Students, reporters and language learners want to record speech and radio programmes away from home, and hear them again at once. They need a portable radio cassette recorder that goes into a shoulder bag, lies flat on a desk and runs on cells sold anywhere. It must play, record, pause, wind both ways and let the user search by ear. It records from its own microphone or its radio, and never over a cassette whose protection lug has been broken out. The user must find a passage again by number and load a cassette with one hand. Buyers expect the look and feel of a camera.

The maker produces small electromechanical goods. Its moulds may have at most two side slides, and assembly is by hand.

| Subject | Target or limit |
|---|---|
| Yearly volume | 100,000 |
| Size, aerial in, over all controls | at most 205 x 130 x 48 mm |
| Mass with cells | at most 600 g |
| Cassette (IEC 60094-7) | 100.4 x 63.8 x 8.6 mm, 12 mm at the mouth; hubs 42.5, capstan holes 48, locating holes 28 mm apart |
| Tape speed | 47.6 mm/s, within 3% over the whole temperature range |
| Temperature | 5 to 40 °C |
| Winding a C60 end to end | at most 4 minutes |
| Tape drive off after the tape's end | within 6 s, without the user |
| Force on any control | at most 15 N |
| Power into the loudspeaker | at least 0.3 W until the cells are spent |
| Radio | FM 76 to 108 MHz, AM 530 to 1,600 kHz |
| Earphone plug | 3.5 mm, 14 mm long |

# The design

Positions are in millimetres from the case's front left lower corner: x to the right, y to the rear, z up.

## 1. Put the cells beside the tape drive
The cassette sets the plan and the tape drive sets the height. Above the floor come the flywheel (z 5.3 to 12.8), a steel chassis (16 to 17), two planes of gears (19.6 to 23.8), the deck (24 to 25.5) and the cassette, seated at 28.6. The top face lies at 40 and the highest key mark at 42.4.

- **Cells under the drive** would add 14.5 mm, which makes 57 mm against a limit of 48.
- **Speaker behind the cassette:** the lid ends at y 97, so a 50 mm speaker would take the depth to about 150 mm, against 130.
- **Chosen:** a strip right of the lid holds the speaker over the circuit board, and the board over four AA cells. They give 6 V. Four C cells abreast need 105 mm instead of 58 and would make the recorder about 230 mm wide.

## 2. Get 47.6 mm/s from a small motor
The motor turns at 2,400 rpm. A belt runs from a 7.2 mm pulley to a 38 mm flywheel (pitch diameters), and the capstan is 2 mm: 2,400 x 7.2/38 x π x 2/60 = 47.6 mm/s.

A 3 mm capstan would be stiffer but must turn at 303 rpm. Its flywheel would be 57 mm across and reach forward to y 1.6, through the key springs.

The pinch spring gives 0.45 N/mm x 6.5 mm = 2.9 N at the roller. A two-transistor governor holds the motor's speed as the cells run down.

## 3. Drive both reels from the capstan
A second motor would need room and current. Instead an 18-tooth pinion on the capstan feeds 48-tooth idlers on swinging arms, all of module 0.5. The capstan and take-up axes are 31.1 mm apart, so an idler of fewer than 40 teeth could not reach both the pinion and the 28-tooth reel.

- **Winding:** the reel turns at 455 x 18/28 = 292 rpm. A C60 has about 790 turns, which takes 2.7 minutes.
- **Play:** a 64-tooth gear drags the take-up reel through felt, at an estimated 4 mN m.
- **Tape's end in winding:** the pinion slips on its own felt at about 5 mN m, so neither belt nor motor stalls.

## 4. Aim for at most 15 N on seven keys
The keys go straight down 5.5 mm, at 16 mm pitch. On every key but pause, a tab on the steel stem pushes a sliding lock bar aside. Hooks on the bar hold rewind, play, fast forward and record at 5.1 mm, where the key still stands 1.4 mm above its ledge. Stop and eject have ramps without hooks, so they release the hooked keys. Pause has its own push-push switch.

Play holds the bar 1.6 mm off its home, beyond the 1.3 mm at which the winding hooks catch. Winding keys pressed during play therefore spring back, which gives search by ear.

Play is the heaviest key, because its wedge pushes the head slide 4 mm against about 4.9 N. One even slope would be 37 degrees and need 4.9 x tan(37° + 17°) = 6.7 N at a friction of 0.3. A steep start followed by 21 degrees needs 3.8 N at the end, where the springs are strongest.

## 5. Let switches guard the tape
A mechanical trip at the tape's end would need a feeler on the tape and a linkage to the lock bar. A contact in the three-digit tape counter, by which the user finds a passage again, pulses instead while the take-up reel turns. When the pulses cease, the board cuts the power. The key stays down, and after play the roller stays on the capstan.

A feeler senses the cassette's lug and works a switch. Without the lug the record key goes down but nothing is recorded.

## 6. Receive both bands, show the station and drive the speaker
FM uses a telescopic aerial and AM a ferrite rod under the board. A cord from the tuning knob turns the capacitor's drum half a turn and moves the pointer: π x 26.7/2 = 42 mm of scale. The function switch is to put the radio or the microphone on the record head. That circuit, the tuner's, the governor, the amplifier and the power cut-off aren't in the model yet and must be drawn before release.

Four cells run down to 0.9 V each, or 3.6 V. A plain amplifier swings at most half of that each way, which gives 1.8²/(2 x 8) = 0.2 W into 8 ohms. A bridge amplifier on the board swings all of it, less about 0.5 V in each of two transistors: (3.6 - 1)²/(2 x 8) = 0.42 W. A level control ahead of it holds the speaker, rated at 0.5 W, to 0.35 W on new cells too. The price is current: about 0.19 A at that level, twice a plain amplifier's.

## 7. Metal to the hand, plastic beneath
An all-metal case would shield the ferrite rod. The body is ABS, and only the top carries 0.6 mm aluminium skins on an elastic adhesive. Whether they give the look and feel of a camera has to be tried on buyers. From 20 to 40 °C the body outgrows them by 67e-6 x 172.4 x 20 = 0.23 mm. There is 0.2 mm free at each side.

## 8. How the pieces are made
- **Body, deck, keys and knobs:** moulded ABS, with draft on the tall walls and no more than two slides in a mould. Keys and knobs are chrome plated.
- **Lid liner with its pane, and dial lens:** clear PC and PS, from polished tools.
- **Gears, reels, swing arms and key guide:** acetal. The pinion is nylon.
- **Chassis, head slide, pinch arm and bars:** zinc-plated steel, 0.6 to 1 mm, from dies. Key stems are hard stainless strip.
- **Capstan:** hardened and ground stainless steel in an oil-filled sintered bronze bush.
- **Flywheel:** die-cast zinc, with rim, groove and bore turned in one chucking so that they run true.
- **Motor pulley and pinion sleeves:** turned brass.
- **Bought:** motor, belts, heads, pinch roller, counter, switches, potentiometers, tuning capacitor, aerials, speaker, microphone, jack, lamps, cells and screws.

## 9. Assembly
1. Stake the posts and press the bush into the chassis; add the arms, the key guide with its bars, and the stems.
2. Fit the flywheel with the capstan, then reels, gears, motor, belt, thrust plate and counter.
3. Grease the bars and screw on the deck. Grease the stems' wedges; add head slide, lid latch and keys.
4. Fit speaker, microphone and aerial to the frame. Build the dial on the board and string it.
5. Solder the wires while the board's upper face can be reached, then screw the tape drive and board into the frame. Fit lid spring, liner and hinge rod.
6. Set speed, head azimuth and tuner on a bench supply.
7. Bond the skins, close the shell with seven screws, load the cells and test.

## 10. Check against the brief

| Target | Verdict |
|---|---|
| 100,000 a year | Not shown: the moulds' cycle times and the hours of hand assembly have to be worked out. At most two slides in a mould |
| 205 x 130 x 48 mm | Met: 183.9 x 116 x 42.4 mm, from strap eye to aerial tip and up to the record key's mark |
| 600 g | Open: about 550 g by the model's volumes and the bought parts' masses, without wire and circuit parts. These must be added up and a sample weighed |
| Cassette | Met: 101 x 65 x 9.6 mm of room, and 12.9 mm of height at the mouth; spindles 42.5 and locating pins 28 mm apart; the capstan stands in one capstan hole and the erase head enters the front opening at the other |
| Speed within 3% | Met at the temperature of setting. **Missed** at the ends of the range: the governor drifts an estimated 3% in 10 K |
| 5 to 40 °C, skins | Met: 0.4 mm of room for 0.23 mm |
| C60 in 4 minutes | 2.7 minutes without slip; to be tested |
| Off within 6 s | Estimated at 4 s; to be tested |
| 15 N | Play is estimated at 13 N. **Missed** from pause, at 15 to 16 N, and by more if the grease dries |
| 0.3 W | Met by calculation: 0.35 W on new cells, and up to 0.42 W possible at 3.6 V, when they are spent; to be measured there |
| Radio bands | To be tested after alignment |
| Earphone plug | Met: the socket is 15 mm deep; the tuning knob above it leaves room for a plug body up to 9 mm thick |
| One-handed loading | The lid springs open 72 degrees; to be tested, as little spring torque is left at the stop |

Weak spots that stay open:
- In pause the roller stands 2 mm off the capstan, but only about 0.5 mm with all play and flex against it. The play arm's lift must be worked out again with the weaker pinch spring.
- After an automatic stop in play the roller stays pressed on the capstan until the user presses stop. This can press a flat into it: a solenoid must release the play key, unless the buyer, still to be asked, allows it.
- The play idler runs 0.2 mm under the deck and the take-up reel 0.3 mm over the chassis. Their moulding gates must be trimmed flush.

## 11. What to do next
The model below doesn't have these changes yet. Both hold up its release, because each answers a missed target. The circuits that section 6 names as missing and the buyer's answer on the pressed roller hold it up too.

1. **Speed:** add a thermistor that cancels the governor's drift. Choose it from speeds measured at 5, 20 and 40 °C, and measure them again with it fitted.
2. **Play from pause:** fit a weaker pinch spring. Choose it by the force measured on the play key with pause down, with dry grease too, and test that the tape doesn't slip. Work out the stem's wedge again with it: from pause the play arm meets the pinch arm when the head slide has gone 2.6 mm, and the wedge is steep until 3.15 mm.

design.py (build123d, millimetres) builds the pieces and their assembly, and ends with product, the parts list, where each made piece names the folder of its shop programs. Its other words: bodies: what moves as one, the first standing still; joins: how the copies of a body hold; joints: a tree, each at 0 in the pose drawn; stops: copies that meet at the end of a range; couples: gears, screws, belts and cables; followers: pushed along until they touch; springs: their two ends; cables: drawn only; order: each copy with the way it comes from, and how far; show: about six seconds of the product at work; pushed: stays until it is moved on; bends: pressed aside as the other moves; in_place: wound, tied or threaded where it sits; yearly: how many are made in a year; spec: the ratings, loads, sizes and flows of such a product; aside: pushed off its place meanwhile. Part 1 of 3:

FILE: design.py
"""Portable mono radio cassette recorder. x runs to the right, y to the rear, z up from the underside."""
from math import acos, atan2, cos, degrees, dist, pi, radians, sin, tan

from build123d import *


# ---- Case
WIDTH, DEPTH = 174, 116
HEIGHT, SPLIT, SHOULDER = 40, 20.5, 33  # top face, joint of the shells, side shelf
SKIN, WALL, DRAFT, EDGE_R, CORNER_R = 0.6, 1.8, 0.6, 2, 3.5
TOP = HEIGHT - SKIN
CEILING = TOP - WALL
SKIRT = SHOULDER + 0.2  # lower edge of the aluminium skins
GROWTH = 0.2  # room inside each side skirt for the frame to grow in the warm
BAND_Y, LEDGE_X, LEDGE_Y, LEDGE_Z = 12.7, 112.3, 11.2, 35.5  # front band and its sunken key ledge
SHELF_X, SHELF_Y, GUARD_Y, STRAP_Y, STRAP_Z = 179.5, (36.5, 106), (12.4, 19.2), (28.7, 33.8), 29
LID_X, LID_Y, SEAM = 107.3, (24.3, 96.8), 0.45
PANEL_Y = LID_Y[1] + 2 * SEAM  # the lid's rear edge swings through a double seam
SILL_Y, SILL_NOTCHES = 25.3, [(44.5, 50.5), (88.8, 91)]  # the sill under the lid's front edge; a driver reaches the azimuth screw through the left notch
WINDOW_X, WINDOW_Y, LINER_Z = (15, 95.6), (53, 78.2), 38.2
ARROW = [(47, 43.9), (56, 43.9), (56, 41.7), (64.2, 45.4), (56, 49.1), (56, 46.9), (47, 46.9)]
HINGE_Y, HINGE_Z, HINGE_D, LID_OPEN, LID_STOP_Z = 94, 37, 1.5, 72, 35
HINGE_X, LUG, ROD_X = (2.7, 105.5), 2, (1.2, 105.6)  # outer faces and thickness of the lugs, ends of the rod
FINGER_Y = (48, 78)  # notch to lift the cassette out
PRESSER_X, PRESSER_Y, PRESSER_WIDTH, PRESSER_DROP = (9, 101), (55, 80), 5, 2.7  # two tongues of the liner press the cassette down with 0.5 N each
LIP, LIP_HEIGHT = 0.9, 1.2  # the shell's tongue in the frame's rebate
SLOT_PLAY = 0.3  # each way, in the slot of a far dowel, post or screw
GATE_WELL = 0.5  # depth of a recess that takes a gate's vestige
GRILLE, GRILLE_COUNT, GRILLE_PITCH, GRILLE_D = (140.3, 80.7), (30, 29), 2.02, 1.3
CLOTH, CLOTH_X, CLOTH_Y = 0.5, (109.6, 171), (51, 110.4)
TICKS, TICK_COUNT, TICK_PITCH, TICK_LENGTH, ENGRAVE = (141, 43.2), 13, 4.06, 15, 0.2
LENS_Y, LENS_GATE = (32.2, 35.2), LID_X + 30
MIC, MIC_PITCH, MIC_X, MIC_Y = (160.6, 15.4), 1.4, (152, 169.2), (BAND_Y, 18.3)
LAMPS = [(150.4, 21), (166.8, 21)]
SLIDERS, SLIDER_HOLE, SLIDE_STEP = [(117.3, 20.7), (133.7, 20.7)], (8.3, 8.8), 2  # function, band
MEMORY, MEMORY_HOLE = (39.3, 103.4), (5.1, 6.2)
BEZEL, BEZEL_SIZE, RESET = (21.1, 104.9), (26, 10.6), (29.6, 104)
SIDE_Z = 29.5  # axis of the edge wheels, the tuning knob and the aerial
WHEEL_Y, WHEEL_X, WHEEL_D, KNOB_Y, KNOB_X, KNOB_D, AERIAL_Y = (81.4, 60.8), 175.4, 14.5, 27.8, 176.8, 16, 111.2
SPEAKER, JACK_Z = (137, 81), 17

# ---- Screws: places
PILOT, PILOT_DEPTH, CLEAR, POST_FLOOR, M2, COLLAR = 1.7, 8, 2.4, 2.5, 2, 0.8
CHASSIS_SCREWS, CHASSIS_POSTS = [(109, 20), (56, 105)], [(15, 19.5), (4.6, 107), (105, 103)]
BOARD_SCREWS, BOARD_POSTS, CELL_POST = [(116, 48), (167, 71)], [(143, 18), (167, 49.5)], (167, 101)
DECK_SCREWS, DECK_POST = [(30, 22), (104.7, 25), (5.5, 86.5), (104, 88)], (57, 19.5)
GUIDE_SCREWS, GUIDE_DOWELS = [(27.5, 16.5), (49.5, 16.5), (98.3, 20)], [(35, 16), (90, 16)]
DIAL_SCREWS = [(120.5, 35), (160, 35)]
THRUST_SCREWS = [(71.3, 56), (89.7, 56)]
COUNTER_SCREWS = [(11.8, 102), (31.5, 108)]
AERIAL_SCREW, MEMORY_SCREW, MEMORY_PEG = (107.5, AERIAL_Y), (45.5, MEMORY[1]), (50.5, MEMORY[1])

# ---- Compact cassette (IEC 60094-7): 100.4 x 63.8 x 8.6, its mouth 12; hubs 42.5, capstan holes 48 and locating holes 28 apart
BAY_X, HUB_Y, SEAT_Z, CASSETTE_T = 55, 61.5, 28.6, 8.6
SUPPLY, TAKE_UP = (BAY_X - 42.5 / 2, HUB_Y), (BAY_X + 42.5 / 2, HUB_Y)
CAPSTAN, CAPSTAN_D = (BAY_X + 48 / 2, HUB_Y - 31), 2
CASSETTE_PINS = [(BAY_X + side * 28 / 2, HUB_Y - 28) for side in (-1, 1)]
TAPE_Z = SEAT_Z + CASSETTE_T / 2

# ---- Drive: levels and wheels
STEEL = 1
CHASSIS_Z, DECK_Z, GUIDE_Z, BOARD_Z = (16, 17), (24, 25.5), (13.3, 16), (SPLIT, SPLIT + 1.6)
WIND_Z, PLAY_Z = (19.6, 21.2), (22.2, 23.8)  # the two planes of gears, with the felt between them
WIND_ARM_Z, PLAY_ARM_Z = (17.05, 18.15), (18.25, 19.35)
MODULE, PINION_N, IDLER_N, REEL_N, CLUTCH_N = 0.5, 18, 48, 28, 64
CLUTCH_GATE = (8.5, 0)  # outside washer and felt, so that the gear may lie either way up
FORWARD_SWING, REWIND_SWING, CUE_SWING, ARM_PEG = 6, 7, 7.25, 2.4
POST_D, BUSH_D, STEM_D, SPLINE_Z = 2, 5, 6.4, 31
CAPSTAN_SEAT, BUSH_SEAT, BUSH_BORE, BUSH_FLANGE, BUSH_Z = CAPSTAN_D + 0.02, BUSH_D + 0.05, CAPSTAN_D + 0.05, 8, (10.2, WIND_Z[0] - 0.15)
STAKED_D, STAKED_H, POST_COLLAR, POST_LENGTH = 3, 0.5, 3.6, 13
REEL_FOOT, FELT, PINION_FELT, PATCH = (CHASSIS_Z[1] + 0.3, CHASSIS_Z[1] + 1.1), 1, 0.5, 0.2
REEL_WASHER, SUPPLY_LIFT = 0.3, 0.2  # a light spring lifts the supply reel against a felt under the deck: brake and back tension, 0.5 mN m
# The pinion runs on two sleeves, and a spring presses it up against a felt: it slips at 8 mN m on a winding reel
SLEEVE_D, SLEEVE_JOINT, HUB_D, HUB_Z, DISC_D, DISC_Z, PINION_ROOF = 3.2, 22.4, 5, (WIND_Z[0], 20), 7.6, (PLAY_Z[1] + PINION_FELT, 25), 23
MOTOR, MOTOR_PCD = (88, 100), 17
BELT, BELT_Z, FLYWHEEL_D, PULLEY_D = 1, 10.8, 38, 7.2  # pitch circles: 2400 rpm x 7.2 / 38 on a 2 mm capstan is 47.6 mm/s
FLYWHEEL_Z, FLYWHEEL_HUB, THRUST_Z, CAPSTAN_TOP = (5.3, 12.8), 9.8, 4.4, TAPE_Z + 3.2
FLYWHEEL_RIM, PULLEY_RIM, PULLEY_LENGTH, PULLEY_BORE, GROOVE = FLYWHEEL_D + 0.8, PULLEY_D + 0.8, 4, 2.02, BELT + 0.2  # bonded on the motor's 2 mm shaft
COUNTER_PULLEY, COUNTER_BELT_Z, COUNTER_BELT_D = (22, 104), 18.85, 9
DRUM_X, DRUM_Y, DRUM_Z = (13.8, 17.2, 20.6), 104, 31.4

# ---- Keys and bars
# At the tape's end the board cuts the power and the key stays down; the cassette's record lug works a switch, not a lever
KEY_X = EJECT, REWIND, STOP, PLAY, FORWARD, RECORD, PAUSE = [7 + 16 * k for k in range(7)]
KEY_Y, KEY_SIZE, KEY_Z, STROKE = 6, (5.2, 8), (33.2, 42), 5.5  # heights
SPARE, MESH_SPARE = 0.4, 0.15  # what a key can travel beyond its hook and a bar beyond its key's push; less where gears mesh
TAB_Y, TAB_Z, CUP_Z, HEAD_TRAVEL = 14.5, 22.7, 9, 4
WEDGE_KNEE, WEDGE_END = (3.15, 2.9), (HEAD_TRAVEL + 0.15, STROKE)  # travel and stroke: steep at first, then 21 degrees against the pinch spring
BAR, BAR_Z, RAMP_Z, HOOK_Z = 0.8, (14.5, 17), (18.1, 22.5), DECK_Z[0] - STROKE + SPARE
LOCK_Y, CUE_Y, WIND_Y = 9.7, 10.65, 11.6  # middle planes of the three bars
LOCK_TRAVEL, CUE_TRAVEL, FORWARD_TRAVEL, REWIND_TRAVEL = 3.4, 2.4, 2, 2.3
LOCK_START, BAR_START, BAR_STOP, BAR_SEAT, CUE_SEAT = 3.8, 16.3, 111.3, 107.5, 18.3  # ends and spring seats of the bars
LOCK_SPRING_Z, CUE_SPRING_Z, WIND_SPRING_Z, PLAY_TAIL_X = 22.3, 20, 19.3, 97
KEY_SWITCHES = PLAY_SWITCH, RECORD_SWITCH = [(key + 10.2, 11.1) for key in (PLAY, RECORD)]
WIND_SWITCH, SWITCH_PEG, LUG_SWITCH, LEAF, LUG_PAD = (46, 26.4), 3.6, (14, 93.8), 15.7, DECK_Z[0] - 0.7
PAUSE_LATCH = (PAUSE, TAB_Y + 0.4)

# ---- Head slide, pinch arm and lid latch, drawn back
SLIDE_Z, LATCH_Z, FLOAT = (DECK_Z[1], DECK_Z[1] + STEEL), (DECK_Z[1], DECK_Z[1] + 1.8), 0.2  # washers keep them in against knocks
SLIDE_BOSSES, SLIDE_PEG, SLIDE_SPRING, SLIDE_ARM = [(22, 20.5), (70, 21.3)], (BAY_X, 45), (52, 13), (73, 76.5)
HOLD_SCREW, HOLD_T, HOLD_WIDTH, HOLD_PRELOAD = (27.5, 45.5), 0.25, 5, 7  # a leaf holds the slide's tail on the deck with 1 N; the wedge holds its nose
HEAD_Y, HEAD_FACE, EAR_Z = 20.1, 25.6, 29.3
ERASE_X, ERASE_EAR, HEAD_EARS, ERASE_PEG = 2 * BAY_X - CAPSTAN[0], 6.5, (-8.5, 8.5), 1.5  # the erase head enters the cassette's left capstan window
ROLLER, ROLLER_D, PINCH_PIVOT, PINCH_SHEET = (CAPSTAN[0], 20.6), 11, (100.5, 19.2), 0.6
PINCH_WEB, PINCH_Z, PINCH_SPRING_Z, LIFTER, PIVOT_D, PIVOT_TAIL = 14.5, (26.6, 36.6), 30, (90.6, 20.1), 2.5, 1.8
LIFTER_TAB, ROLLER_PIN = (88.4, 93.5), 2
LATCH_X, LATCH_BOSS_Y, LATCH_PEG_Y, LATCH_END, LATCH_TRAVEL, HOOK_X = 8.1, 19, 30, 34, 3.25, (2.7, 4.4)
LID_SPRING_X, LID_WIRE, LID_COIL_R, LID_COILS, LID_PITCH, LID_LEG, LID_LEAN = 52, 0.5, 2, 7, 0.6, 10, 7
LID_TURNS, LID_PRELOAD = LID_COILS + (90 + LID_LEAN) / 360, 130

# ---- Dial drive and cells
POINTER_X, POINTER_RANGE = 150.4, (120, 162)
CORD, SHAFT_D, DRUM, DRUM_HEIGHT, DRUM_FLANGE = 0.5, 3, (140, 45), (24, 29), 0.9
DRUM_D = 2 * (POINTER_RANGE[1] - POINTER_RANGE[0]) / pi  # the scale takes half a turn of the capacitor
DIAL_PULLEYS, PULLEY_R, PULLEY_Z = [(112.7, 34.5), (166.3, 34.5), (167.7, 42)], 2.5, (26.4, 32.6)
RAIL_Y, RAIL_Z, BEARING_X = (31.2, 36.2), (32.8, 34), (158, 165.8)
BOARD_X, BOARD_Y = (112, 171.2), (13.8, 113.2)
CELL_X, CELL_Y, CELL_Z, CELL_LENGTH = [119.3 + 14.6 * k for k in range(4)], 82.25, 9.2, 50.3  # AA cells (IEC R6)
BAY, ROOF = ((112, 170.4), (CELL_Y - 27.25, CELL_Y + 27.25)), CELL_Z + 7.5
DOOR, DOOR_ARM, DOOR_LOOP, CATCH_Z = 1.5, 5.6, 11, 8.5
CONTACT_Y, CONTACT_T, CONTACT_LEAN, CONTACT_PRELOAD, CONTACT_SLOT = 27.1, 0.2, 16, 9, (2.6, 1)
CELL_PIP, CELL_PLAY = 1.2, 0.55  # ribs stop a cell so far from its place, before a contact yields
DRUM_HOLE, FERRITE, TRIMMER, CORD_SPRING = 6, (135.5, 28.5), (CELL_X[1], 97), (-6, -6.2, 26.8)
JACK_PINS = [(161.9, KNOB_Y), (168.7, KNOB_Y - 1.5), (168.7, KNOB_Y + 1.5)]
CORD_HOOKS, HOOK_PEG, HOOK_LIP = [CORD_SPRING[:2], (7, 6)], 1.6, 0.9
AERIAL_D, AERIAL_PULL = [4.6 - 0.7 * k for k in range(6)], 55
TERMINALS = {  # solder pads of the wires on the board
    "record head": [(124, 16), (127, 16)], "erase head": [(124, 19.5), (127, 19.5)], "record switch": [(124, 23), (127, 23)], "play switch": [(124, 26.5), (127, 26.5)],
    "wind switch": [(115, 28), (118, 28), (121, 28)],
    "microphone": [(157, 21), (160, 21)], "speaker": [(114.5, 74), (114.5, 77)], "motor": [(114.5, 86), (114.5, 89)], "lug switch": [(114.5, 92.5), (114.5, 95.5)],
    "memory": [(114.5, 99), (114.5, 102)], "aerial": [(114.5, 105.5)], "reel pulse": [(114.5, 80), (114.5, 83)], "pause": [(114.5, 40.5), (114.5, 43.5)]}

# Coil springs: wire, outside diameter, active coils, free and fitted length
SPRINGS = {
    "Key spring": (0.35, 3.8, 10, 15.5, 11), "Lock spring": (0.25, 2.6, 16, 13, 10), "Wind spring": (0.2, 2.6, 16, 18, 10),
    "Cue spring": (0.2, 2.6, 8, 9.5, 6), "Return spring": (0.25, 2.6, 18, 19, 11), "Pinch spring": (0.35, 3.4, 12, 15.3, 9.4),
    "Clutch spring": (0.45, 7.7, 4, 12.5, SPLINE_Z - PLAY_Z[1] - REEL_WASHER), "Brake spring": (0.35, 7.7, 5, 8, SPLINE_Z + SUPPLY_LIFT - DECK_Z[1] - REEL_WASHER),
    "Pinion spring": (0.4, 4.8, 2.5, 6, PINION_ROOF - HUB_Z[1]), "Azimuth spring": (0.3, 3.2, 2, 3.2, 2), "Cord spring": (0.3, 2.6, 16, 8.8, 12.5)}

CUT = Mode.SUBTRACT


def polar(centre, radius, angle):
    return centre[0] + radius * cos(radians(angle)), centre[1] + radius * sin(radians(angle))


def bearing(a, b):
    return degrees(atan2(b[1] - a[1], b[0] - a[0]))


def span(middle, size):
    return middle - size / 2, middle + size / 2


def centres(*teeth):
    return MODULE * sum(teeth) / 2


def meshing(a, a_teeth, b, b_teeth):
    """Angle at a, off the line to b, at which an idler meshes with both gears."""
    near, far = centres(a_teeth, IDLER_N), centres(b_teeth, IDLER_N)
    return degrees(acos((near ** 2 + dist(a, b) ** 2 - far ** 2) / (2 * near * dist(a, b))))


def phase(a, a_teeth, a_turn, b, b_teeth):
    """Turn of gear b that brings its gaps to the teeth of gear a."""
    return bearing(b, a) + 180 / b_teeth - (a_turn - bearing(a, b)) * a_teeth / b_teeth


# The idlers swing about the capstan; the play idler is in mesh, the wind idler between its two gears.
ARM = centres(PINION_N, IDLER_N)
PLAY_IDLER = polar(CAPSTAN, ARM, bearing(CAPSTAN, TAKE_UP) - meshing(CAPSTAN, PINION_N, TAKE_UP, CLUTCH_N))
WIND_ANGLE = bearing(CAPSTAN, TAKE_UP) + meshing(CAPSTAN, PINION_N, TAKE_UP, REEL_N) + FORWARD_SWING
FORWARD_AT, WIND_IDLER, REWIND_AT = [polar(CAPSTAN, ARM, WIND_ANGLE + swing) for swing in (-FORWARD_SWING, 0, REWIND_SWING)]
REVERSE_IDLER = polar(SUPPLY, centres(REEL_N, IDLER_N), bearing(SUPPLY, REWIND_AT) - meshing(SUPPLY, REEL_N, REWIND_AT, IDLER_N))
MOTOR_SCREWS = [polar(MOTOR, MOTOR_PCD / 2, angle) for angle in (90, 210, 330)]
HEAD_SCREWS = [(x, HEAD_Y) for x in (ERASE_X + ERASE_EAR, *[BAY_X + ear for ear in HEAD_EARS])]
WIND_RANGE, CUE_RANGE = (-FORWARD_TRAVEL - MESH_SPARE, REWIND_TRAVEL + MESH_SPARE), (0, CUE_TRAVEL + SPARE)
WIND_RATIO, CUE_RATIO = FORWARD_SWING / FORWARD_TRAVEL, CUE_SWING / CUE_TRAVEL  # degrees of an arm for a millimetre of its bar
LATCH_BOSS = (LATCH_X, LATCH_BOSS_Y)
MID_BAY = sum(BAY[0]) / 2


# ---- Features. Each runs from z[0] to z[1] and narrows that way by its draft.
def pad(sketch, z, draft=0, mode=Mode.ADD, plane=Plane.XY):
    way = Plane(z_dir=(0, 0, z[1] - z[0]), origin=(0, 0, 0))
    solids = [Solid.extrude(face, (0, 0, z[1] - z[0])) for face in sketch.faces()]
    if draft:
        solids = [solid.draft(solid.faces() - solid.faces().filter_by(Plane.XY), way, draft) for solid in solids]
    add([solid.moved(plane.offset(z[0]).location) for solid in solids], mode=mode)


def prism(points, z, r=0, **how):
    """An outline of (x, y) or (x, y, radius) corners; r rounds the others."""
    with BuildSketch() as s:
        Polygon(*[p[:2] for p in points], align=None)
        for radius in sorted({(*p, r)[2] for p in points} - {0}):
            corners = s.vertices()
            fillet([corners.sort_by_distance((*p[:2], 0))[0] for p in points if (*p, r)[2] == radius], radius)
    pad(s.sketch, z, **how)


def block(x, y, z, r=0, **how):
    with BuildSketch() as s, Locations((sum(x) / 2, sum(y) / 2)):
        RectangleRounded(x[1] - x[0], y[1] - y[0], r) if r else Rectangle(x[1] - x[0], y[1] - y[0])
    pad(s.sketch, z, **how)


def rod(d, z, *places, **how):
    with BuildSketch() as s, Locations(*places or [(0, 0)]):
        Circle(d / 2)
    pad(s.sketch, z, **how)


def link(a, b, width, z, **how):
    with BuildSketch() as s, Locations(((a[0] + b[0]) / 2, (a[1] + b[1]) / 2)):
        SlotCenterToCenter(dist(a, b), width, rotation=bearing(a, b))
    pad(s.sketch, z, **how)


def slot(place, width, z):
    """A hole that is drawn out along x."""
    link(polar(place, SLOT_PLAY, 180), polar(place, SLOT_PLAY, 0), width, z, mode=CUT)


def turned(*profile):
    """A (radius, z) profile revolved about z."""
    with BuildSketch(Plane.XZ) as s:
        Polygon(*profile, align=None)
    revolve(s.sketch, Axis.Z)


def flatted(d, flat, z, **how):
    """A D section: a circle with one flat, so far from the axis."""
    with BuildSketch() as s:
        Circle(d / 2)
        split(bisect_by=Plane.YZ.offset(flat), keep=Keep.BOTTOM)
    pad(s.sketch, z, **how)


def collars(places, z):
    """M2 threads in collars that are drawn out of a sheet; z runs from its far face to their rim. The hole's metal gives 0.9 d of thread."""
    rod(M2 + STEEL, z, *places)
    rod(M2, z, *places, mode=CUT)


def gear(teeth, z):
    """Involute teeth of 20 degrees, thinned for backlash, with a tooth on +x."""
    pitch = MODULE * teeth / 2
    base, root, tip = pitch * cos(radians(20)), pitch - 1.25 * MODULE, pitch + 0.9 * MODULE
    involute = lambda r: tan(acos(min(1, base / r))) - acos(min(1, base / r))
    half = lambda r: degrees((pi * MODULE / 2 - 0.1) / (2 * pitch) + involute(pitch) - involute(r))
    rise, fall = [[polar((0, 0), r, side * half(r)) for r in (root, pitch, tip)] for side in (-1, 1)]
    with BuildSketch() as s:
        with BuildLine(mode=Mode.PRIVATE) as one:
            ThreePointArc(*rise), Line(rise[2], fall[2]), ThreePointArc(*fall), Line(fall[0], polar((0, 0), root, 360 / teeth - half(root)))
        make_face([edge.rotate(Axis.Z, 360 * k / teeth) for k in range(teeth) for edge in one.edges()])
    pad(s.sketch, z)


def ribbed(d, count, depth, z):
    """A disc with a straight knurl."""
    prism([polar((0, 0), d / 2 - depth * (k % 2), 180 * k / count) for k in range(2 * count)], z)


def fold(points, thickness, radius, z, plane):
    """Sheet along a line of its middle plane, bent at each corner to an inner radius."""
    legs = [bearing(a, b) for a, b in zip(points, points[1:])]
    corners = [(point, into, (out - into + 180) % 360 - 180) for point, into, out in zip(points, legs[:1] + legs, legs + legs[-1:])]
    left, right = [[(*polar(point, side * thickness / 2 / cos(radians(turn / 2)), into + turn / 2 + 90), radius + thickness * (side * turn < 0) if turn else 0)
                    for point, into, turn in corners] for side in (1, -1)]
    prism(right + left[::-1], z, plane=plane)


def outline(inset=0):
    """The case in plan, so far inside its outer face."""
    front, rear = max(1 - inset, 0.4), CORNER_R - inset
    return [(inset, inset, front), (WIDTH - inset, inset, front), (WIDTH - inset, DEPTH - inset, rear), (inset, DEPTH - inset, rear)]


def lip(play, mode):
    """The tongue round the joint of the shells, which ends at the side shelf."""
    z = (SPLIT, SPLIT + LIP_HEIGHT + 2 * play)
    with BuildPart() as p:
        prism(outline(LIP + 0.1 - play), z)
        prism(outline(2 * LIP + 0.1 + 6 * play), z, mode=CUT)
        block((WIDTH - 4, WIDTH), (GUARD_Y[0] - 3 + 2 * play, SHELF_Y[1] + 0.5 - 2 * play), z, mode=CUT)
    add(p.part, mode=mode)

def side_shelf(outer_z, inner_z):
    """The hollow shelf and the knob guard on the right, which frame and bottom shell share."""
    block((WIDTH - 3, SHELF_X), SHELF_Y, outer_z, 0.6, draft=DRAFT)
    prism([(WIDTH - 2, GUARD_Y[0] - 2.6), (SHELF_X + 0.5, GUARD_Y[0], 0.6), (SHELF_X + 0.5, GUARD_Y[1], 0.6), (WIDTH - 2, GUARD_Y[1])], outer_z, draft=DRAFT)
    block((WIDTH - 5, SHELF_X - 1.3), (SHELF_Y[0] + WALL, SHELF_Y[1] - WALL), inner_z, 0.6, draft=DRAFT, mode=CUT)
    block((WIDTH - 5, SHELF_X - 1.3), (GUARD_Y[0] + 1.6, GUARD_Y[1] - 1.6), inner_z, 0.6, draft=DRAFT, mode=CUT)

def cap(inset, bottom, draft=0, mode=Mode.ADD, room=0):
    """The rounded upper case behind the front band, so far inside the skins' outer face, with more room at its sides."""
    left, right = inset + room, WIDTH - inset - room
    with BuildPart() as p:
        prism([(left, BAND_Y), (right, BAND_Y), (right, DEPTH - inset, CORNER_R - inset), (left, DEPTH - inset, CORNER_R - inset)],
              (bottom, HEIGHT - inset), draft=draft)
        fillet(p.edges().group_by(Axis.Z)[-1].sort_by(Axis.Y)[1:], EDGE_R - inset)
    add(p.part, mode=mode)


def skin(corners):
    """The part of the aluminium cover that lies within these corners."""
    cap(0, SKIRT)
    cap(SKIN, SKIRT, mode=CUT)
    prism(corners, (SHOULDER, HEIGHT + 1), mode=Mode.INTERSECT)


def aperture(place, size, z, r=1, **how):
    block(span(place[0], size[0]), span(place[1], size[1]), z, r, **how)


THROUGH_TOP = (CEILING - 1, HEIGHT + 1)


# ---- Case
def make_frame():
    with BuildPart() as p:
        prism(outline(), (SPLIT, SHOULDER), draft=DRAFT)
        side_shelf((SPLIT, SHOULDER), (SPLIT, SHOULDER - 1.6))
        prism([(0, 0, 1), (WIDTH, 0, 1), (WIDTH, BAND_Y + 0.15), (0, BAND_Y + 0.15)], (SPLIT, HEIGHT), draft=DRAFT)
        cap(SKIN, SHOULDER, DRAFT, room=GROWTH)
        block((-2.6, 2), STRAP_Y, (STRAP_Z, SHOULDER), 1, draft=DRAFT)
        block((-1.5, 0), (STRAP_Y[0] + 1.2, STRAP_Y[1] - 1.2), (SHOULDER, STRAP_Z), 0.4, draft=DRAFT, mode=CUT)  # the wrist strap's eye
        block((2.2, WIDTH - 2.2), (1.6, DEPTH - 2.2), (SPLIT, CEILING), 1.2, draft=DRAFT, mode=CUT)
        lip(0.1, CUT)
        # key ledge
        prism([(1, 1), (LEDGE_X + 1.6, 1), (LEDGE_X + 1.6, LEDGE_Y + 1.6, 4), (1, LEDGE_Y + 1.6)], (CEILING + 0.5, LEDGE_Z - 1.6), draft=DRAFT)
        prism([(-3, -3), (LEDGE_X, -3), (LEDGE_X, LEDGE_Y, 2.5), (-3, LEDGE_Y)], (HEIGHT, LEDGE_Z), draft=4, mode=CUT)
        for x in KEY_X:
            block(span(x, 6.6), (1.8, 10.7), (LEDGE_Z - 2, LEDGE_Z), 0.3, mode=CUT)
        for x in (EJECT + 8, REWIND + 8, STOP + 8, PLAY + 8, RECORD - 4.8, RECORD + 8):  # ribs hold the deck down against the key springs
            block(span(x, 1.2), (1.2, 7.5), (LEDGE_Z - 1, DECK_Z[1]), draft=DRAFT)
        # cassette bay with the lid's seat and room for its hinge
        block((HINGE_X[1] + 0.3, LID_X + 1.5), (LID_Y[0] - 0.3, PANEL_Y + 0.8), (CEILING, SEAT_Z), draft=DRAFT)
        block((2.4, HINGE_X[1] + 0.3), (SILL_Y, PANEL_Y + 0.8), (CEILING, HEIGHT), mode=CUT)
        for front, z in ((SILL_Y, LINER_Z), (LID_Y[0] - SEAM, TOP)):  # the lid goes 0.3 past its latch
            block((-1, LID_X + 0.3), (front, PANEL_Y + 0.8), (z - 0.3, HEIGHT), mode=CUT)
        for x in SILL_NOTCHES:
            block(x, (SILL_Y - 2.7, SILL_Y + 1), (CEILING, HEIGHT), 0.5, mode=CUT)
        block((1.5, HOOK_X[1] + 0.1), (25.9, 27.1), (CEILING, LATCH_Z[1] + FLOAT), draft=DRAFT)  # holds the latch down beside its barb
        block((-1, 3), FINGER_Y, (TOP, SHOULDER), draft=DRAFT, mode=CUT)
        block((-1, LID_X + 0.3), (HINGE_Y - 4, PANEL_Y + 0.8), (TOP, SHOULDER), draft=DRAFT, mode=CUT)
        # screw bosses, cored from above
        block((1, CHASSIS_POSTS[1][0]), span(CHASSIS_POSTS[1][1], 5.5), (CEILING, SPLIT + 2), draft=DRAFT)
        for z, places in ((CHASSIS_Z[1], CHASSIS_SCREWS + CHASSIS_POSTS), (BOARD_Z[1], [*BOARD_SCREWS, *BOARD_POSTS, CELL_POST]), (SIDE_Z + 0.8, [AERIAL_SCREW]), (31, [MEMORY_SCREW])):
            rod(5.4, (CEILING, z), *places, draft=DRAFT)
            rod(PILOT + 0.08, (z, z + PILOT_DEPTH), *places, draft=DRAFT, mode=CUT)
            rod(3, (TOP, min(z + PILOT_DEPTH, CEILING)), *places, draft=DRAFT, mode=CUT)
        rod(2.6, (CEILING, 31), MEMORY_PEG, draft=DRAFT)
        rod(1.5, (31, 30), MEMORY_PEG)
        # speaker and microphone seats
        rod(52.8, (CEILING, CEILING - 1.5), SPEAKER)
        rod(50.4, (CEILING, CEILING - 1.5), SPEAKER, mode=CUT)
        rod(10.6, (CEILING, CEILING - 3), MIC)
        rod(8, (CEILING, CEILING - 3), MIC, mode=CUT)
        rod(46, THROUGH_TOP, SPEAKER, mode=CUT)
        rod(3.2, THROUGH_TOP, MIC, *LAMPS, mode=CUT)
        block(CLOTH_X, CLOTH_Y, (TOP - CLOTH, TOP), 1, mode=CUT)
        block(MIC_X, MIC_Y, (TOP - CLOTH, TOP), 0.5, mode=CUT)
        # dial, switches and counter
        block((LID_X + 2, WIDTH - 3), LENS_Y, THROUGH_TOP, mode=CUT)
        block((LID_X, WIDTH), (LENS_Y[0] - 1.2, LENS_Y[1] + 1.2), (TOP - 0.9, TOP), mode=CUT)
        block(span(LENS_GATE, 3), (LENS_Y[1], LENS_Y[1] + 1.2 + GATE_WELL), (TOP - 0.9, TOP), 0.4, mode=CUT)  # room for the lens's gate
        for place, size in [(s, SLIDER_HOLE) for s in SLIDERS] + [(MEMORY, MEMORY_HOLE), (BEZEL, BEZEL_SIZE)]:
            aperture(place, size, (CEILING, HEIGHT), 1.2, mode=CUT)
        # side controls
        for y in WHEEL_Y:
            block((WIDTH - 3, SHELF_X - 1.4), span(y, 17.2), (SHOULDER - 2, SHOULDER), mode=CUT)
        prism([(KNOB_Y - 1.9, SPLIT), (KNOB_Y + 1.9, SPLIT), (KNOB_Y + 1.7, SIDE_Z + 1.7, 1.6), (KNOB_Y - 1.7, SIDE_Z + 1.7, 1.6)], (WIDTH - 3, WIDTH + 1), plane=Plane.YZ, mode=CUT)
        rod(4.7, (WIDTH - 4, WIDTH + 1), (AERIAL_Y, SIDE_Z), plane=Plane.YZ, mode=CUT)
    return p.part


def make_bottom_shell():
    (x0, x1), (y0, y1) = BAY
    with BuildPart() as p:
        prism(outline(), (SPLIT, 0), draft=DRAFT)
        fillet(p.edges().group_by(Axis.Z)[0], 0.7)
        side_shelf((SPLIT, 0), (SPLIT, WALL))
        prism(outline(2 * LIP + 0.1), (SPLIT, WALL), draft=DRAFT, mode=CUT)
        lip(0, Mode.ADD)
        # cell bay with windows for the contacts and the door's snap arms
        block((x0 - 1.9, WIDTH - 1), (y0 - 1.9, y1 + 1.9), (WALL, ROOF + 1.5), 1, draft=DRAFT)
        block((x0 - 0.2, x1 + 0.2), (y0 - 0.2, y1 + 0.2), (0, ROOF), 0.5, draft=DRAFT, mode=CUT)
        block((x0 - 1.2, x1 + 1.2), (y0 - 1.2, y1 + 1.2), (0, DOOR), 1, mode=CUT)
        block((x1, x1 + 1.2 + GATE_WELL), span(CELL_Y, 3.4), (0, DOOR), 0.4, mode=CUT)  # room for the door's gate
        for side in (-1, 1):
            edge = CELL_Y + side * (y1 - y0) / 2
            for x in CELL_X:
                aperture((x, edge - side * 1.6), (6.4, 3.2), (ROOF, ROOF + 2), 0.5, mode=CUT)
        for y, z in (((y0 - 2, y0 + 1), CATCH_Z), ((y1 - 1, y1 + 2.9), 0)):
            block(span(MID_BAY, DOOR_ARM + 0.9), y, (ROOF + 2, z), draft=DRAFT, mode=CUT)
        block(span(MID_BAY, DOOR_ARM + 0.9), (y1, y1 + 4.4), (0, 0.7), mode=CUT)  # room for a nail
        for x in CELL_X[1:]:
            prism([(x - 8.3, ROOF), (x - 7.85, ROOF - 4.7), (x - 6.75, ROOF - 4.7), (x - 6.3, ROOF)], span(-CELL_Y, 44), plane=Plane.XZ)  # parts the cells
        for k, x in enumerate(CELL_X):
            for side in (-1, 1):
                stop = CELL_LENGTH / 2 + CELL_PLAY - CELL_PIP * (side == (-1, 1)[k % 2])
                block(span(x + (4.3 if x > MID_BAY else -4.3), 1.4), sorted(CELL_Y + side * y for y in (stop, CONTACT_Y + 1)), (ROOF, CELL_Z - 4), draft=DRAFT)
        rod(8, (ROOF, ROOF + 2), TRIMMER, mode=CUT)  # to set the tape speed
        # sunken screw posts
        for d, floor, z, places in ((8.4, 0, CHASSIS_Z[0], [*CHASSIS_POSTS, DECK_POST]), (8.4, 0, BOARD_Z[0], BOARD_POSTS), (7.8, ROOF - 0.5, BOARD_Z[0], [CELL_POST])):
            rod(d, (floor + WALL, z), *places, draft=1)
            rod(d - 3, (floor, z - POST_FLOOR), *places, draft=1, mode=CUT)
            rod(CLEAR, (z - POST_FLOOR, z), *places, mode=CUT)
        prism([(KNOB_Y - 2.8, SPLIT), (KNOB_Y + 2.8, SPLIT), (KNOB_Y + 2.7, JACK_Z - 2.7, 2.6), (KNOB_Y - 2.7, JACK_Z - 2.7, 2.6)], (WIDTH - 3, WIDTH + 1), plane=Plane.YZ, mode=CUT)
    return p.part


def make_battery_door():
    """Hooks in at the front; a nail presses the sprung loop at the rear off the floor's edge."""
    half_x, half_y = [(side[1] - side[0]) / 2 for side in BAY]
    hook, barb, width = CATCH_Z + 0.05, WALL + 0.05, span(0, DOOR_ARM)
    with BuildPart() as p:
        aperture((0, 0), (2 * half_x + 2, 2 * half_y + 2), (0, DOOR))
        for side in (-1, 1):
            aperture((0, side * (half_y + 0.9)), (7, 2), (0, DOOR), 0, mode=CUT)
        with Locations((0, -half_y)):
            prism([(0.1, DOOR), (1.3, DOOR), (1.2, hook + 2.2), (0.2, hook + 2.2), (-0.55, hook + 0.5), (-0.55, hook), (0, hook)], width, plane=Plane.YZ)
        with Locations((0, half_y)):
            prism([(-1.3, DOOR), (-0.1, DOOR), (0, DOOR_LOOP - 1.4, 0.5), (1.15, DOOR_LOOP - 1.4, 0.5), (1.25, 0), (2.6, 0), (2.6, barb), (3.4, barb), (3.4, barb + 0.4), (2.7, barb + 2),
                   (2.6, DOOR_LOOP, 1.7), (-1.2, DOOR_LOOP, 1.7)], width, plane=Plane.YZ)
    return p.part


def ticks(mode):
    with Locations((*TICKS, HEIGHT)), GridLocations(TICK_PITCH, 0, TICK_COUNT, 1):
        prism([(-ENGRAVE, 0), (0, -ENGRAVE), (ENGRAVE, 0)], span(0, TICK_LENGTH), plane=Plane.XZ, mode=mode)


def arrow(mode):
    with BuildSketch(mode=Mode.PRIVATE) as groove:
        offset(Polygon(*ARROW, align=None), -0.5, kind=Kind.INTERSECTION, mode=CUT)
    pad(groove.sketch, (HEIGHT, HEIGHT - ENGRAVE), 45, mode)


def make_top_panel():
    x, y = LID_X + SEAM, PANEL_Y
    with BuildPart() as p:
        skin([(-1, y + 1), (EDGE_R, y), (x, y, 1.2), (x, LENS_Y[1]), (WIDTH + 1, LENS_Y[1]), (WIDTH + 1, DEPTH + 1), (-1, DEPTH + 1)])  # its left corner gives way to the lid's
        aperture(BEZEL, BEZEL_SIZE, THROUGH_TOP, 1.3, mode=CUT)
        aperture(MEMORY, MEMORY_HOLE, THROUGH_TOP, 1.2, mode=CUT)
        ticks(CUT)
        with Locations((*GRILLE, HEIGHT)), GridLocations(GRILLE_PITCH, GRILLE_PITCH, *GRILLE_COUNT):
            Hole(GRILLE_D / 2, 2 * SKIN)
    return p.part


def make_control_strip():
    x, y = LID_X + SEAM, LID_Y[0] - SEAM
    with BuildPart() as p:
        fold([(SKIN / 2, SKIRT), (SKIN / 2, HEIGHT - SKIN / 2), (WIDTH - SKIN / 2, HEIGHT - SKIN / 2), (WIDTH - SKIN / 2, SKIRT)], SKIN, EDGE_R - SKIN, (-LENS_Y[0], -BAND_Y), Plane.XZ)
        prism([(-1, y), (x, y, 1.2), (x, DEPTH), (-1, DEPTH)], (SHOULDER, HEIGHT), mode=CUT)
        for place in SLIDERS:
            aperture(place, SLIDER_HOLE, THROUGH_TOP, 1.2, mode=CUT)
        rod(4.4, THROUGH_TOP, *LAMPS, mode=CUT)
        with Locations((MIC[0], BAND_Y)), GridLocations(MIC_PITCH, 0, 12, 1):
            block(span(0, 0.65), (-1, 5.1), THROUGH_TOP, mode=CUT)
    return p.part


def make_lid_skin():
    with BuildPart() as p:
        skin([(-1, LID_Y[0]), (LID_X, LID_Y[0], 1), (LID_X, LID_Y[1], 1), (-1, LID_Y[1])])
        prism([(HINGE_Y, SKIRT), (LID_Y[1], HEIGHT - EDGE_R), (LID_Y[1], SKIRT)], (-1, 1), plane=Plane.YZ, mode=CUT)  # room to swing
        rod(HINGE_D + 0.3, (-1, 1), (HINGE_Y, HINGE_Z), plane=Plane.YZ, mode=CUT)  # the rod is drawn out here for service
        block(WINDOW_X, WINDOW_Y, THROUGH_TOP, 1.2, mode=CUT)
        arrow(CUT)
    return p.part


def make_window():
    """The pane and, under the skin, the lid's liner with hinge lugs, hook and two sprung tongues."""
    z, (tip, root) = (LINER_Z, TOP), PRESSER_Y
    with BuildPart() as p:
        block((EDGE_R, LID_X - 0.3), (SILL_Y + 0.3, LID_Y[1] - 0.2), z, 1)
        block((WINDOW_X[0] + 0.1, WINDOW_X[1] - 0.1), (WINDOW_Y[0] + 0.1, WINDOW_Y[1] - 0.1), (TOP, HEIGHT), 1.1)
        block(span(BAY_X, 72), (20, 42.5), z, 2, mode=CUT)  # clears the cassette's mouth
        block((LID_SPRING_X - 1, LID_SPRING_X + LID_COILS * LID_PITCH + 1.2), (HINGE_Y - 8.7, DEPTH), z, mode=CUT)
        for x, notch in ((HINGE_X[0] + 1.5 * LUG + 0.2, (0, HINGE_X[0] + LUG + 0.2)), (HINGE_X[1] - 1.5 * LUG - 0.2, (HINGE_X[1] - LUG - 0.2, WIDTH))):
            block(notch, (HINGE_Y - 4, DEPTH), z, mode=CUT)
            prism([(HINGE_Y - 2, LINER_Z), (HINGE_Y - 1.9, HINGE_Z - 1.9, 1.8), (HINGE_Y + 1.9, HINGE_Z - 1.9, 1.8), (HINGE_Y + 2, LINER_Z)], span(x, LUG), plane=Plane.YZ)
        for x in PRESSER_X:
            block(span(x, PRESSER_WIDTH + 2.4), (tip - 1.5, root), z, mode=CUT)
            prism([(root, LINER_Z), (root, TOP), (tip, TOP - PRESSER_DROP), (tip, LINER_Z - PRESSER_DROP)], span(x, PRESSER_WIDTH), plane=Plane.YZ)
        rod(HINGE_D + 0.1, (0, LID_X), (HINGE_Y, HINGE_Z), plane=Plane.YZ, mode=CUT)
        block(HOOK_X, (28.4, 30.5), (LINER_Z, 28), draft=DRAFT)
        prism([(30, 28), (30.4, 28), (31.9, 29.7), (31.9, 30.3), (30, 30.3)], (HOOK_X[0] + 0.1, HOOK_X[1] - 0.1), plane=Plane.YZ)
        block((0, HOOK_X[1] + 0.3), (30.5, 32.5), z, mode=CUT)
    return p.part


def make_hinge_rod():
    with BuildPart() as p:
        rod(HINGE_D, (0, ROD_X[1] - ROD_X[0]))
        chamfer(p.edges().filter_by(GeomType.CIRCLE), 0.2)
    return p.part


def make_lid_spring():  # about z, its first leg along -y
    with BuildPart() as p:
        with BuildLine() as wire:
            coil = Helix(LID_PITCH, LID_PITCH * LID_TURNS, LID_COIL_R)
        with BuildSketch(Plane(coil @ 0, z_dir=coil % 0)):
            Circle(LID_WIRE / 2)
        sweep(path=wire.line, is_frenet=True)
        for end, length in ((0, -LID_LEG), (1, LID_LEG - 2)):
            rod(LID_WIRE, (0, length), plane=Plane(coil @ end, z_dir=coil % end))
    return p.part


def make_bezel():
    floor = (CEILING - 1.2, CEILING)
    with BuildPart() as p:
        aperture(BEZEL, (BEZEL_SIZE[0] - 0.1, BEZEL_SIZE[1] + 2.4), floor, 1.2)
        aperture(BEZEL, [side - 0.1 for side in BEZEL_SIZE], (CEILING, HEIGHT), 1.2)
        aperture(BEZEL, [side - 2.1 for side in BEZEL_SIZE], (HEIGHT, CEILING), 0.9, draft=8, mode=CUT)  # a rim that fills
        block((10.9, 22.2), (101.2, 106.7), floor, mode=CUT)
        aperture(RESET, (4.2, 6), floor, 0.8, mode=CUT)
    return p.part


def make_dial_lens():
    with BuildPart() as p:
        block((LID_X + SEAM, WIDTH - EDGE_R), (LENS_Y[0] - 1.1, LENS_Y[1] + 1.1), (TOP - 0.9, TOP))
        prism([(LID_X + SEAM, TOP - 0.9), (WIDTH - 0.1, TOP - 0.9), (WIDTH - 0.1, HEIGHT, 1), (LID_X + SEAM, HEIGHT)], (-LENS_Y[1] + 0.1, -LENS_Y[0] - 0.1), plane=Plane.XZ)
    return p.part


def make_speaker_cloth():
    with BuildPart() as p:
        block(CLOTH_X, CLOTH_Y, (TOP - CLOTH, TOP), 1)
    return p.part


def make_microphone_cloth():
    with BuildPart() as p:
        block(MIC_X, MIC_Y, (TOP - CLOTH, TOP), 0.5)
    return p.part


def make_patch():
    with BuildPart() as p:
        aperture((BAY_X, HUB_Y), (24.2, 17.4), (DECK_Z[1], DECK_Z[1] + PATCH), 1.6)
    return p.part


# ---- Controls
def make_key(mark=None):
    foot, top = KEY_Z
    with BuildPart() as p:
        aperture((0, 0), [side + 0.1 for side in KEY_SIZE], KEY_Z, 0.6, draft=DRAFT)
        fillet(p.edges().group_by(Axis.Z)[-1], 0.3)
        if mark == "square":
            aperture((0, 2), (1.9, 1.9), (top, top - 0.3), 0.3, mode=CUT)
        elif mark:
            with Locations((0, 2, top + (1 if mark == "dimple" else -1))):
                Sphere(1.4, rotation=(90, 0, 0), mode=CUT if mark == "dimple" else Mode.ADD)
        aperture((0, 0), (STEEL + 0.1, 4.1), (foot, top - 2), 0, mode=CUT)  # socket of the stem
        aperture((0, 0), (2.6, 2), (foot, top - 2), 0.3, draft=DRAFT, mode=CUT)
    return p.part


def make_stop_key():
    return make_key("square")


def make_play_key():
    return make_key("dimple")


def make_record_key():
    return make_key("pip")


def make_slide_knob(hole=SLIDER_HOLE, steps=2):
    """A ribbed thumb bar on a plate that shuts the aperture at every setting."""
    plate, bar = CEILING - 0.2, hole[0] - 1.4
    with BuildPart() as p:
        aperture((0, 0), (hole[0] + 0.5, hole[1] + steps * SLIDE_STEP), (plate - 1, plate), 0.5)
        aperture((0, 0), (bar, 3.4), (plate, HEIGHT + 0.8), 0.3, draft=2)
        with GridLocations(0, 1.1, 1, 2):
            prism([(0, HEIGHT + 0.5), (0.4, HEIGHT + 0.9), (-0.4, HEIGHT + 0.9)], span(0, hole[0]), plane=Plane.YZ, mode=CUT)
        aperture((0, 0), (4, 4), (plate - 1, plate - 3), 0.5)
        aperture((0, 0), (1.95, 1.95), (plate - 3, plate), 0, mode=CUT)  # on a 2 mm square switch stem
    return p.part


def make_memory_knob():
    return make_slide_knob(MEMORY_HOLE, 1)


def make_edge_wheel():
    with BuildPart() as p:
        ribbed(WHEEL_D, 48, 0.3, (0, 2.3))
        rod(6.4, (0, -3))
        flatted(4.1, 1.55, (-3, 1), mode=CUT)  # on a 4 mm shaft, 3.5 across its flat
    return p.part


def make_tuning_knob():
    with BuildPart() as p:
        ribbed(KNOB_D, 64, 0.25, (0, 3))
        rod(KNOB_D - 0.6, (3, 3.5), draft=40)
        rod(8, (0, -2.5))
        rod(SHAFT_D - 0.04, (-2.5, 1.7), mode=CUT)
    return p.part

def make_tuning_shaft():  # from its head to its knurled end
    r, length = SHAFT_D / 2, KNOB_X + 1.2 - BEARING_X[0]
    with BuildPart() as p:
        turned((0, -1.3), (2.2, -1.3), (2.5, -1), (2.5, -0.1), (r, -0.1), (r, length - 0.3), (r - 0.3, length), (0, length))
    return p.part


def make_aerial_bush():
    with BuildPart() as p:
        turned((2.3, 0), (4, 0), (4, 1.2), (3.3, 1.8), (2.3, 1.8))
    return p.part

def make_chassis():
    z = CHASSIS_Z
    with BuildPart() as p:
        prism([(2.1, 13.4), (PAUSE - 2.5, 13.4), (PAUSE - 2.5, 18.2), (PAUSE + 2.5, 18.2), (PAUSE + 2.5, 13.4), (111.8, 13.4), (111.8, 26), (109, 30), (109, 113.2), (2.1, 113.2)], z, 1)
        for x, y in (((8, 27), (30, 70)), ((44, 66), (52, 68)), ((18, 68), (76, 95))):
            block(x, y, z, 3, mode=CUT)
        rod(BUSH_D, z, CAPSTAN, mode=CUT)
        rod(6.4, z, MOTOR, mode=CUT)
        collars(GUIDE_SCREWS + THRUST_SCREWS, (z[0], z[1] + COLLAR))
        rod(POST_D + 0.05, z, SUPPLY, TAKE_UP, REVERSE_IDLER, mode=CUT)
        rod(CLEAR, z, *CHASSIS_SCREWS, *CHASSIS_POSTS, *DECK_SCREWS, DECK_POST, *COUNTER_SCREWS, *MOTOR_SCREWS, WIND_SWITCH, mode=CUT)
        rod(2.05, z, GUIDE_DOWELS[0], mode=CUT)
        slot(GUIDE_DOWELS[1], 2.05, z)
        rod(1.55, z, (WIND_SWITCH[0], WIND_SWITCH[1] + SWITCH_PEG), mode=CUT)
        for idler, swings in ((WIND_IDLER, [WIND_RATIO * x for x in WIND_RANGE]), (PLAY_IDLER, [-CUE_RATIO * x for x in CUE_RANGE[::-1]])):
            ends = [polar(CAPSTAN, ARM, bearing(CAPSTAN, idler) + swing + way * degrees(0.2 / ARM)) for swing, way in zip(swings, (1, -1))]
            link(*ends, ARM_PEG + 0.4, z, mode=CUT)  # its ends stop the arm's peg before the teeth bottom
    return p.part


def make_post(collar=1, length=POST_LENGTH):
    """Staked into the chassis, whose upper face is z = 0."""
    r, tail = POST_D / 2, -STEEL
    with BuildPart() as p:
        turned((0, length), (r - 0.2, length), (r, length - 0.2), (r, collar), (POST_COLLAR / 2, collar), (POST_COLLAR / 2, 0), (r, 0), (r, tail), (STAKED_D / 2, tail), (STAKED_D / 2, tail - STAKED_H), (0, tail - STAKED_H))
    return p.part


def make_reel_post():
    return make_post()


def make_idler_post():
    return make_post(WIND_Z[0] - 0.1 - CHASSIS_Z[1], PLAY_Z[1] - CHASSIS_Z[1])


def make_capstan():
    with BuildPart() as p:
        rod(CAPSTAN_D, (THRUST_Z, CAPSTAN_TOP))
        rod(CAPSTAN_SEAT, (THRUST_Z, DISC_Z[1]))  # journal, and press seats of the flywheel and the pinion's sleeves
        chamfer(p.edges().filter_by(GeomType.CIRCLE).sort_by(Axis.Z)[::3], 0.3)
    return p.part


def make_capstan_bush():
    with BuildPart() as p:
        rod(BUSH_SEAT, (CHASSIS_Z[0], BUSH_Z[1]))
        rod(BUSH_FLANGE, (BUSH_Z[0], CHASSIS_Z[0]))
        rod(BUSH_BORE, BUSH_Z, mode=CUT)
    return p.part


def make_flywheel():
    (low, high), root, rim = FLYWHEEL_Z, (FLYWHEEL_D - BELT) / 2, FLYWHEEL_RIM / 2
    bore, (under, over) = CAPSTAN_D / 2, span(BELT_Z, GROOVE)
    with BuildPart() as p:
        turned((bore, low), (rim, low), (rim, under), (root, under), (root, over), (rim, over), (rim, high), (15.2, high), (14.8, low + 2), (3.6, low + 2), (3.4, FLYWHEEL_HUB), (bore, FLYWHEEL_HUB))
        fillet(p.edges().filter_by(GeomType.CIRCLE).filter_by_position(Axis.Z, low + 1.9, low + 2.1), 0.8)
    return p.part


def make_thrust_plate():
    (left, y), (right, _) = THRUST_SCREWS
    top, low, edges = CHASSIS_Z[0] - STEEL / 2, THRUST_Z - STEEL / 2, (left - 2.8, right + 2.8)
    with BuildPart() as p:
        fold([(y + 3, top), (y - 4.7, top), (y - 4.7, low), (CAPSTAN[1] - 5, low)], STEEL, STEEL, edges, Plane.YZ)
        for x, side in zip(edges, (-1, 1)):
            prism([(x, 46), (x - side * 7, CAPSTAN[1] - 5), (x, CAPSTAN[1] - 5)], (low - 1, low + 1), mode=CUT)
        rod(CLEAR, (top - 1, top + 1), *THRUST_SCREWS, mode=CUT)
    return p.part


def make_motor_pulley():
    root, rim, bore, half, end = (PULLEY_D - BELT) / 2, PULLEY_RIM / 2, PULLEY_BORE / 2, GROOVE / 2, PULLEY_LENGTH / 2
    with BuildPart() as p:
        turned((bore, -end), (rim, -end), (rim, -half), (root, -half), (root, half), (rim, half), (rim, end), (bore, end))
    return p.part


def make_pinion():
    with BuildPart() as p:
        gear(PINION_N, (WIND_Z[0], PLAY_Z[1]))
        rod(SLEEVE_D + 0.2, (WIND_Z[0], PLAY_Z[1]), mode=CUT)
        rod(HUB_D + 0.2, (WIND_Z[0], PINION_ROOF), draft=DRAFT, mode=CUT)
    return p.part


def make_sleeve(d, flange):
    with BuildPart() as p:
        rod(d, flange)
        rod(SLEEVE_D, (flange[0], SLEEVE_JOINT))
        rod(CAPSTAN_D, (HUB_Z[0], DISC_Z[1]), mode=CUT)
    return p.part


def make_pinion_hub():
    return make_sleeve(HUB_D, HUB_Z)


def make_pinion_disc():
    return make_sleeve(DISC_D, DISC_Z)


def make_pinion_felt():
    return make_ring(DISC_D, SLEEVE_D + 0.2, PINION_FELT)


def make_idler():
    """Its hub spans both planes of gears; turned over, it runs in the upper one."""
    half = (PLAY_Z[1] - WIND_Z[0]) / 2
    with BuildPart() as p:
        gear(IDLER_N, (-half, WIND_Z[1] - WIND_Z[0] - half))
        rod(4.2, (-half, half))
        rod(POST_D + 0.15, (-half, half), mode=CUT)
    return p.part


def make_clutch_gear():
    with BuildPart() as p:
        gear(CLUTCH_N, PLAY_Z)
        rod(STEM_D + 0.2, PLAY_Z, mode=CUT)
        rod(3, (PLAY_Z[0], PLAY_Z[0] + GATE_WELL), CLUTCH_GATE, draft=30, mode=CUT)
    return p.part


def make_clutch_felt():
    return make_ring(12.8, STEM_D + 0.2, FELT)


def make_reel_washer():
    """Takes the end of the spring on a reel's stem, and slips for it."""
    return make_ring(9.6, STEM_D + 0.2, REEL_WASHER)


def make_reel():
    foot, top = REEL_FOOT[0], SPLINE_Z + 4
    with BuildPart() as p:
        gear(REEL_N, WIND_Z)
        rod(COUNTER_BELT_D - BELT, (foot, WIND_Z[0]))
        rod(COUNTER_BELT_D + 1.5, REEL_FOOT)
        rod(STEM_D, (WIND_Z[1], top), draft=DRAFT)
        rod(4, (foot, CHASSIS_Z[1] + 1), mode=CUT)
        rod(POST_D + 0.15, (foot, top), mode=CUT)
        with PolarLocations(0, 3):
            block((0, 4), span(0, 1), (SPLINE_Z, top), mode=CUT)
    return p.part


def make_spindle():
    """Three splines for the hub of a compact cassette, welded into the reel's slots. Their slopes are roofed, to turn the hub's teeth aside."""
    with BuildPart() as spline:
        prism([(0, 0), (4.6, 0), (4.6, 1.6), (3.2, 4.8), (0, 4.8)], span(0, 1.04), plane=Plane.XZ)
        slope = spline.faces().sort_by_distance((5, 0, 3.7))[0]
        chamfer(slope.edges().sort_by(SortBy.LENGTH)[-2:], 0.4)
    with BuildPart() as p:
        with PolarLocations(0, 3):
            add(spline.part)
        rod(0.8, (4.8, 4.4), mode=CUT)
    return p.part


def swing_arm(idler, z):
    link(CAPSTAN, idler, 5, z)
    rod(8.4, z, CAPSTAN)
    rod(4.2, (WIND_ARM_Z[0], WIND_Z[0] - 0.1), idler)
    rod(POST_D, (z[1], PLAY_Z[1]), idler)
    rod(ARM_PEG, (WIND_ARM_Z[0], CHASSIS_Z[0]), idler)
    rod(BUSH_SEAT + 0.2, z, CAPSTAN, mode=CUT)


def make_wind_arm():
    """Its tail reaches right through the wind bar's fork, wherever the bar lies in its channel."""
    x = CAPSTAN[0]
    with BuildPart() as p:
        prism([(x - 3, CAPSTAN[1]), (x - 1.2, 14), (x - 1.2, CUE_Y), (x + 1.2, CUE_Y), (x + 1.2, 14), (x + 3, CAPSTAN[1])], WIND_ARM_Z)
        swing_arm(WIND_IDLER, WIND_ARM_Z)
    return p.part


def make_play_arm():
    knee = (PLAY_TAIL_X, 15)
    with BuildPart() as p:
        link(CAPSTAN, LIFTER, 5, PLAY_ARM_Z)
        link(LIFTER, knee, 4, PLAY_ARM_Z)
        link(knee, (PLAY_TAIL_X, CUE_Y + 0.5), 2.4, PLAY_ARM_Z)
        link(polar(CAPSTAN, 9.5, bearing(CAPSTAN, LIFTER)), LIFTER, 5, (WIND_ARM_Z[0], PLAY_ARM_Z[0]))  # slides on the chassis
        link(LIFTER, polar(LIFTER, 4, bearing(LIFTER, knee)), 4, (WIND_ARM_Z[0], PLAY_ARM_Z[0]))
        rod(3.3, (PLAY_ARM_Z[1], PLAY_Z[1]), LIFTER, draft=DRAFT)  # opens the pinch arm
        swing_arm(PLAY_IDLER, PLAY_ARM_Z)
    return p.part
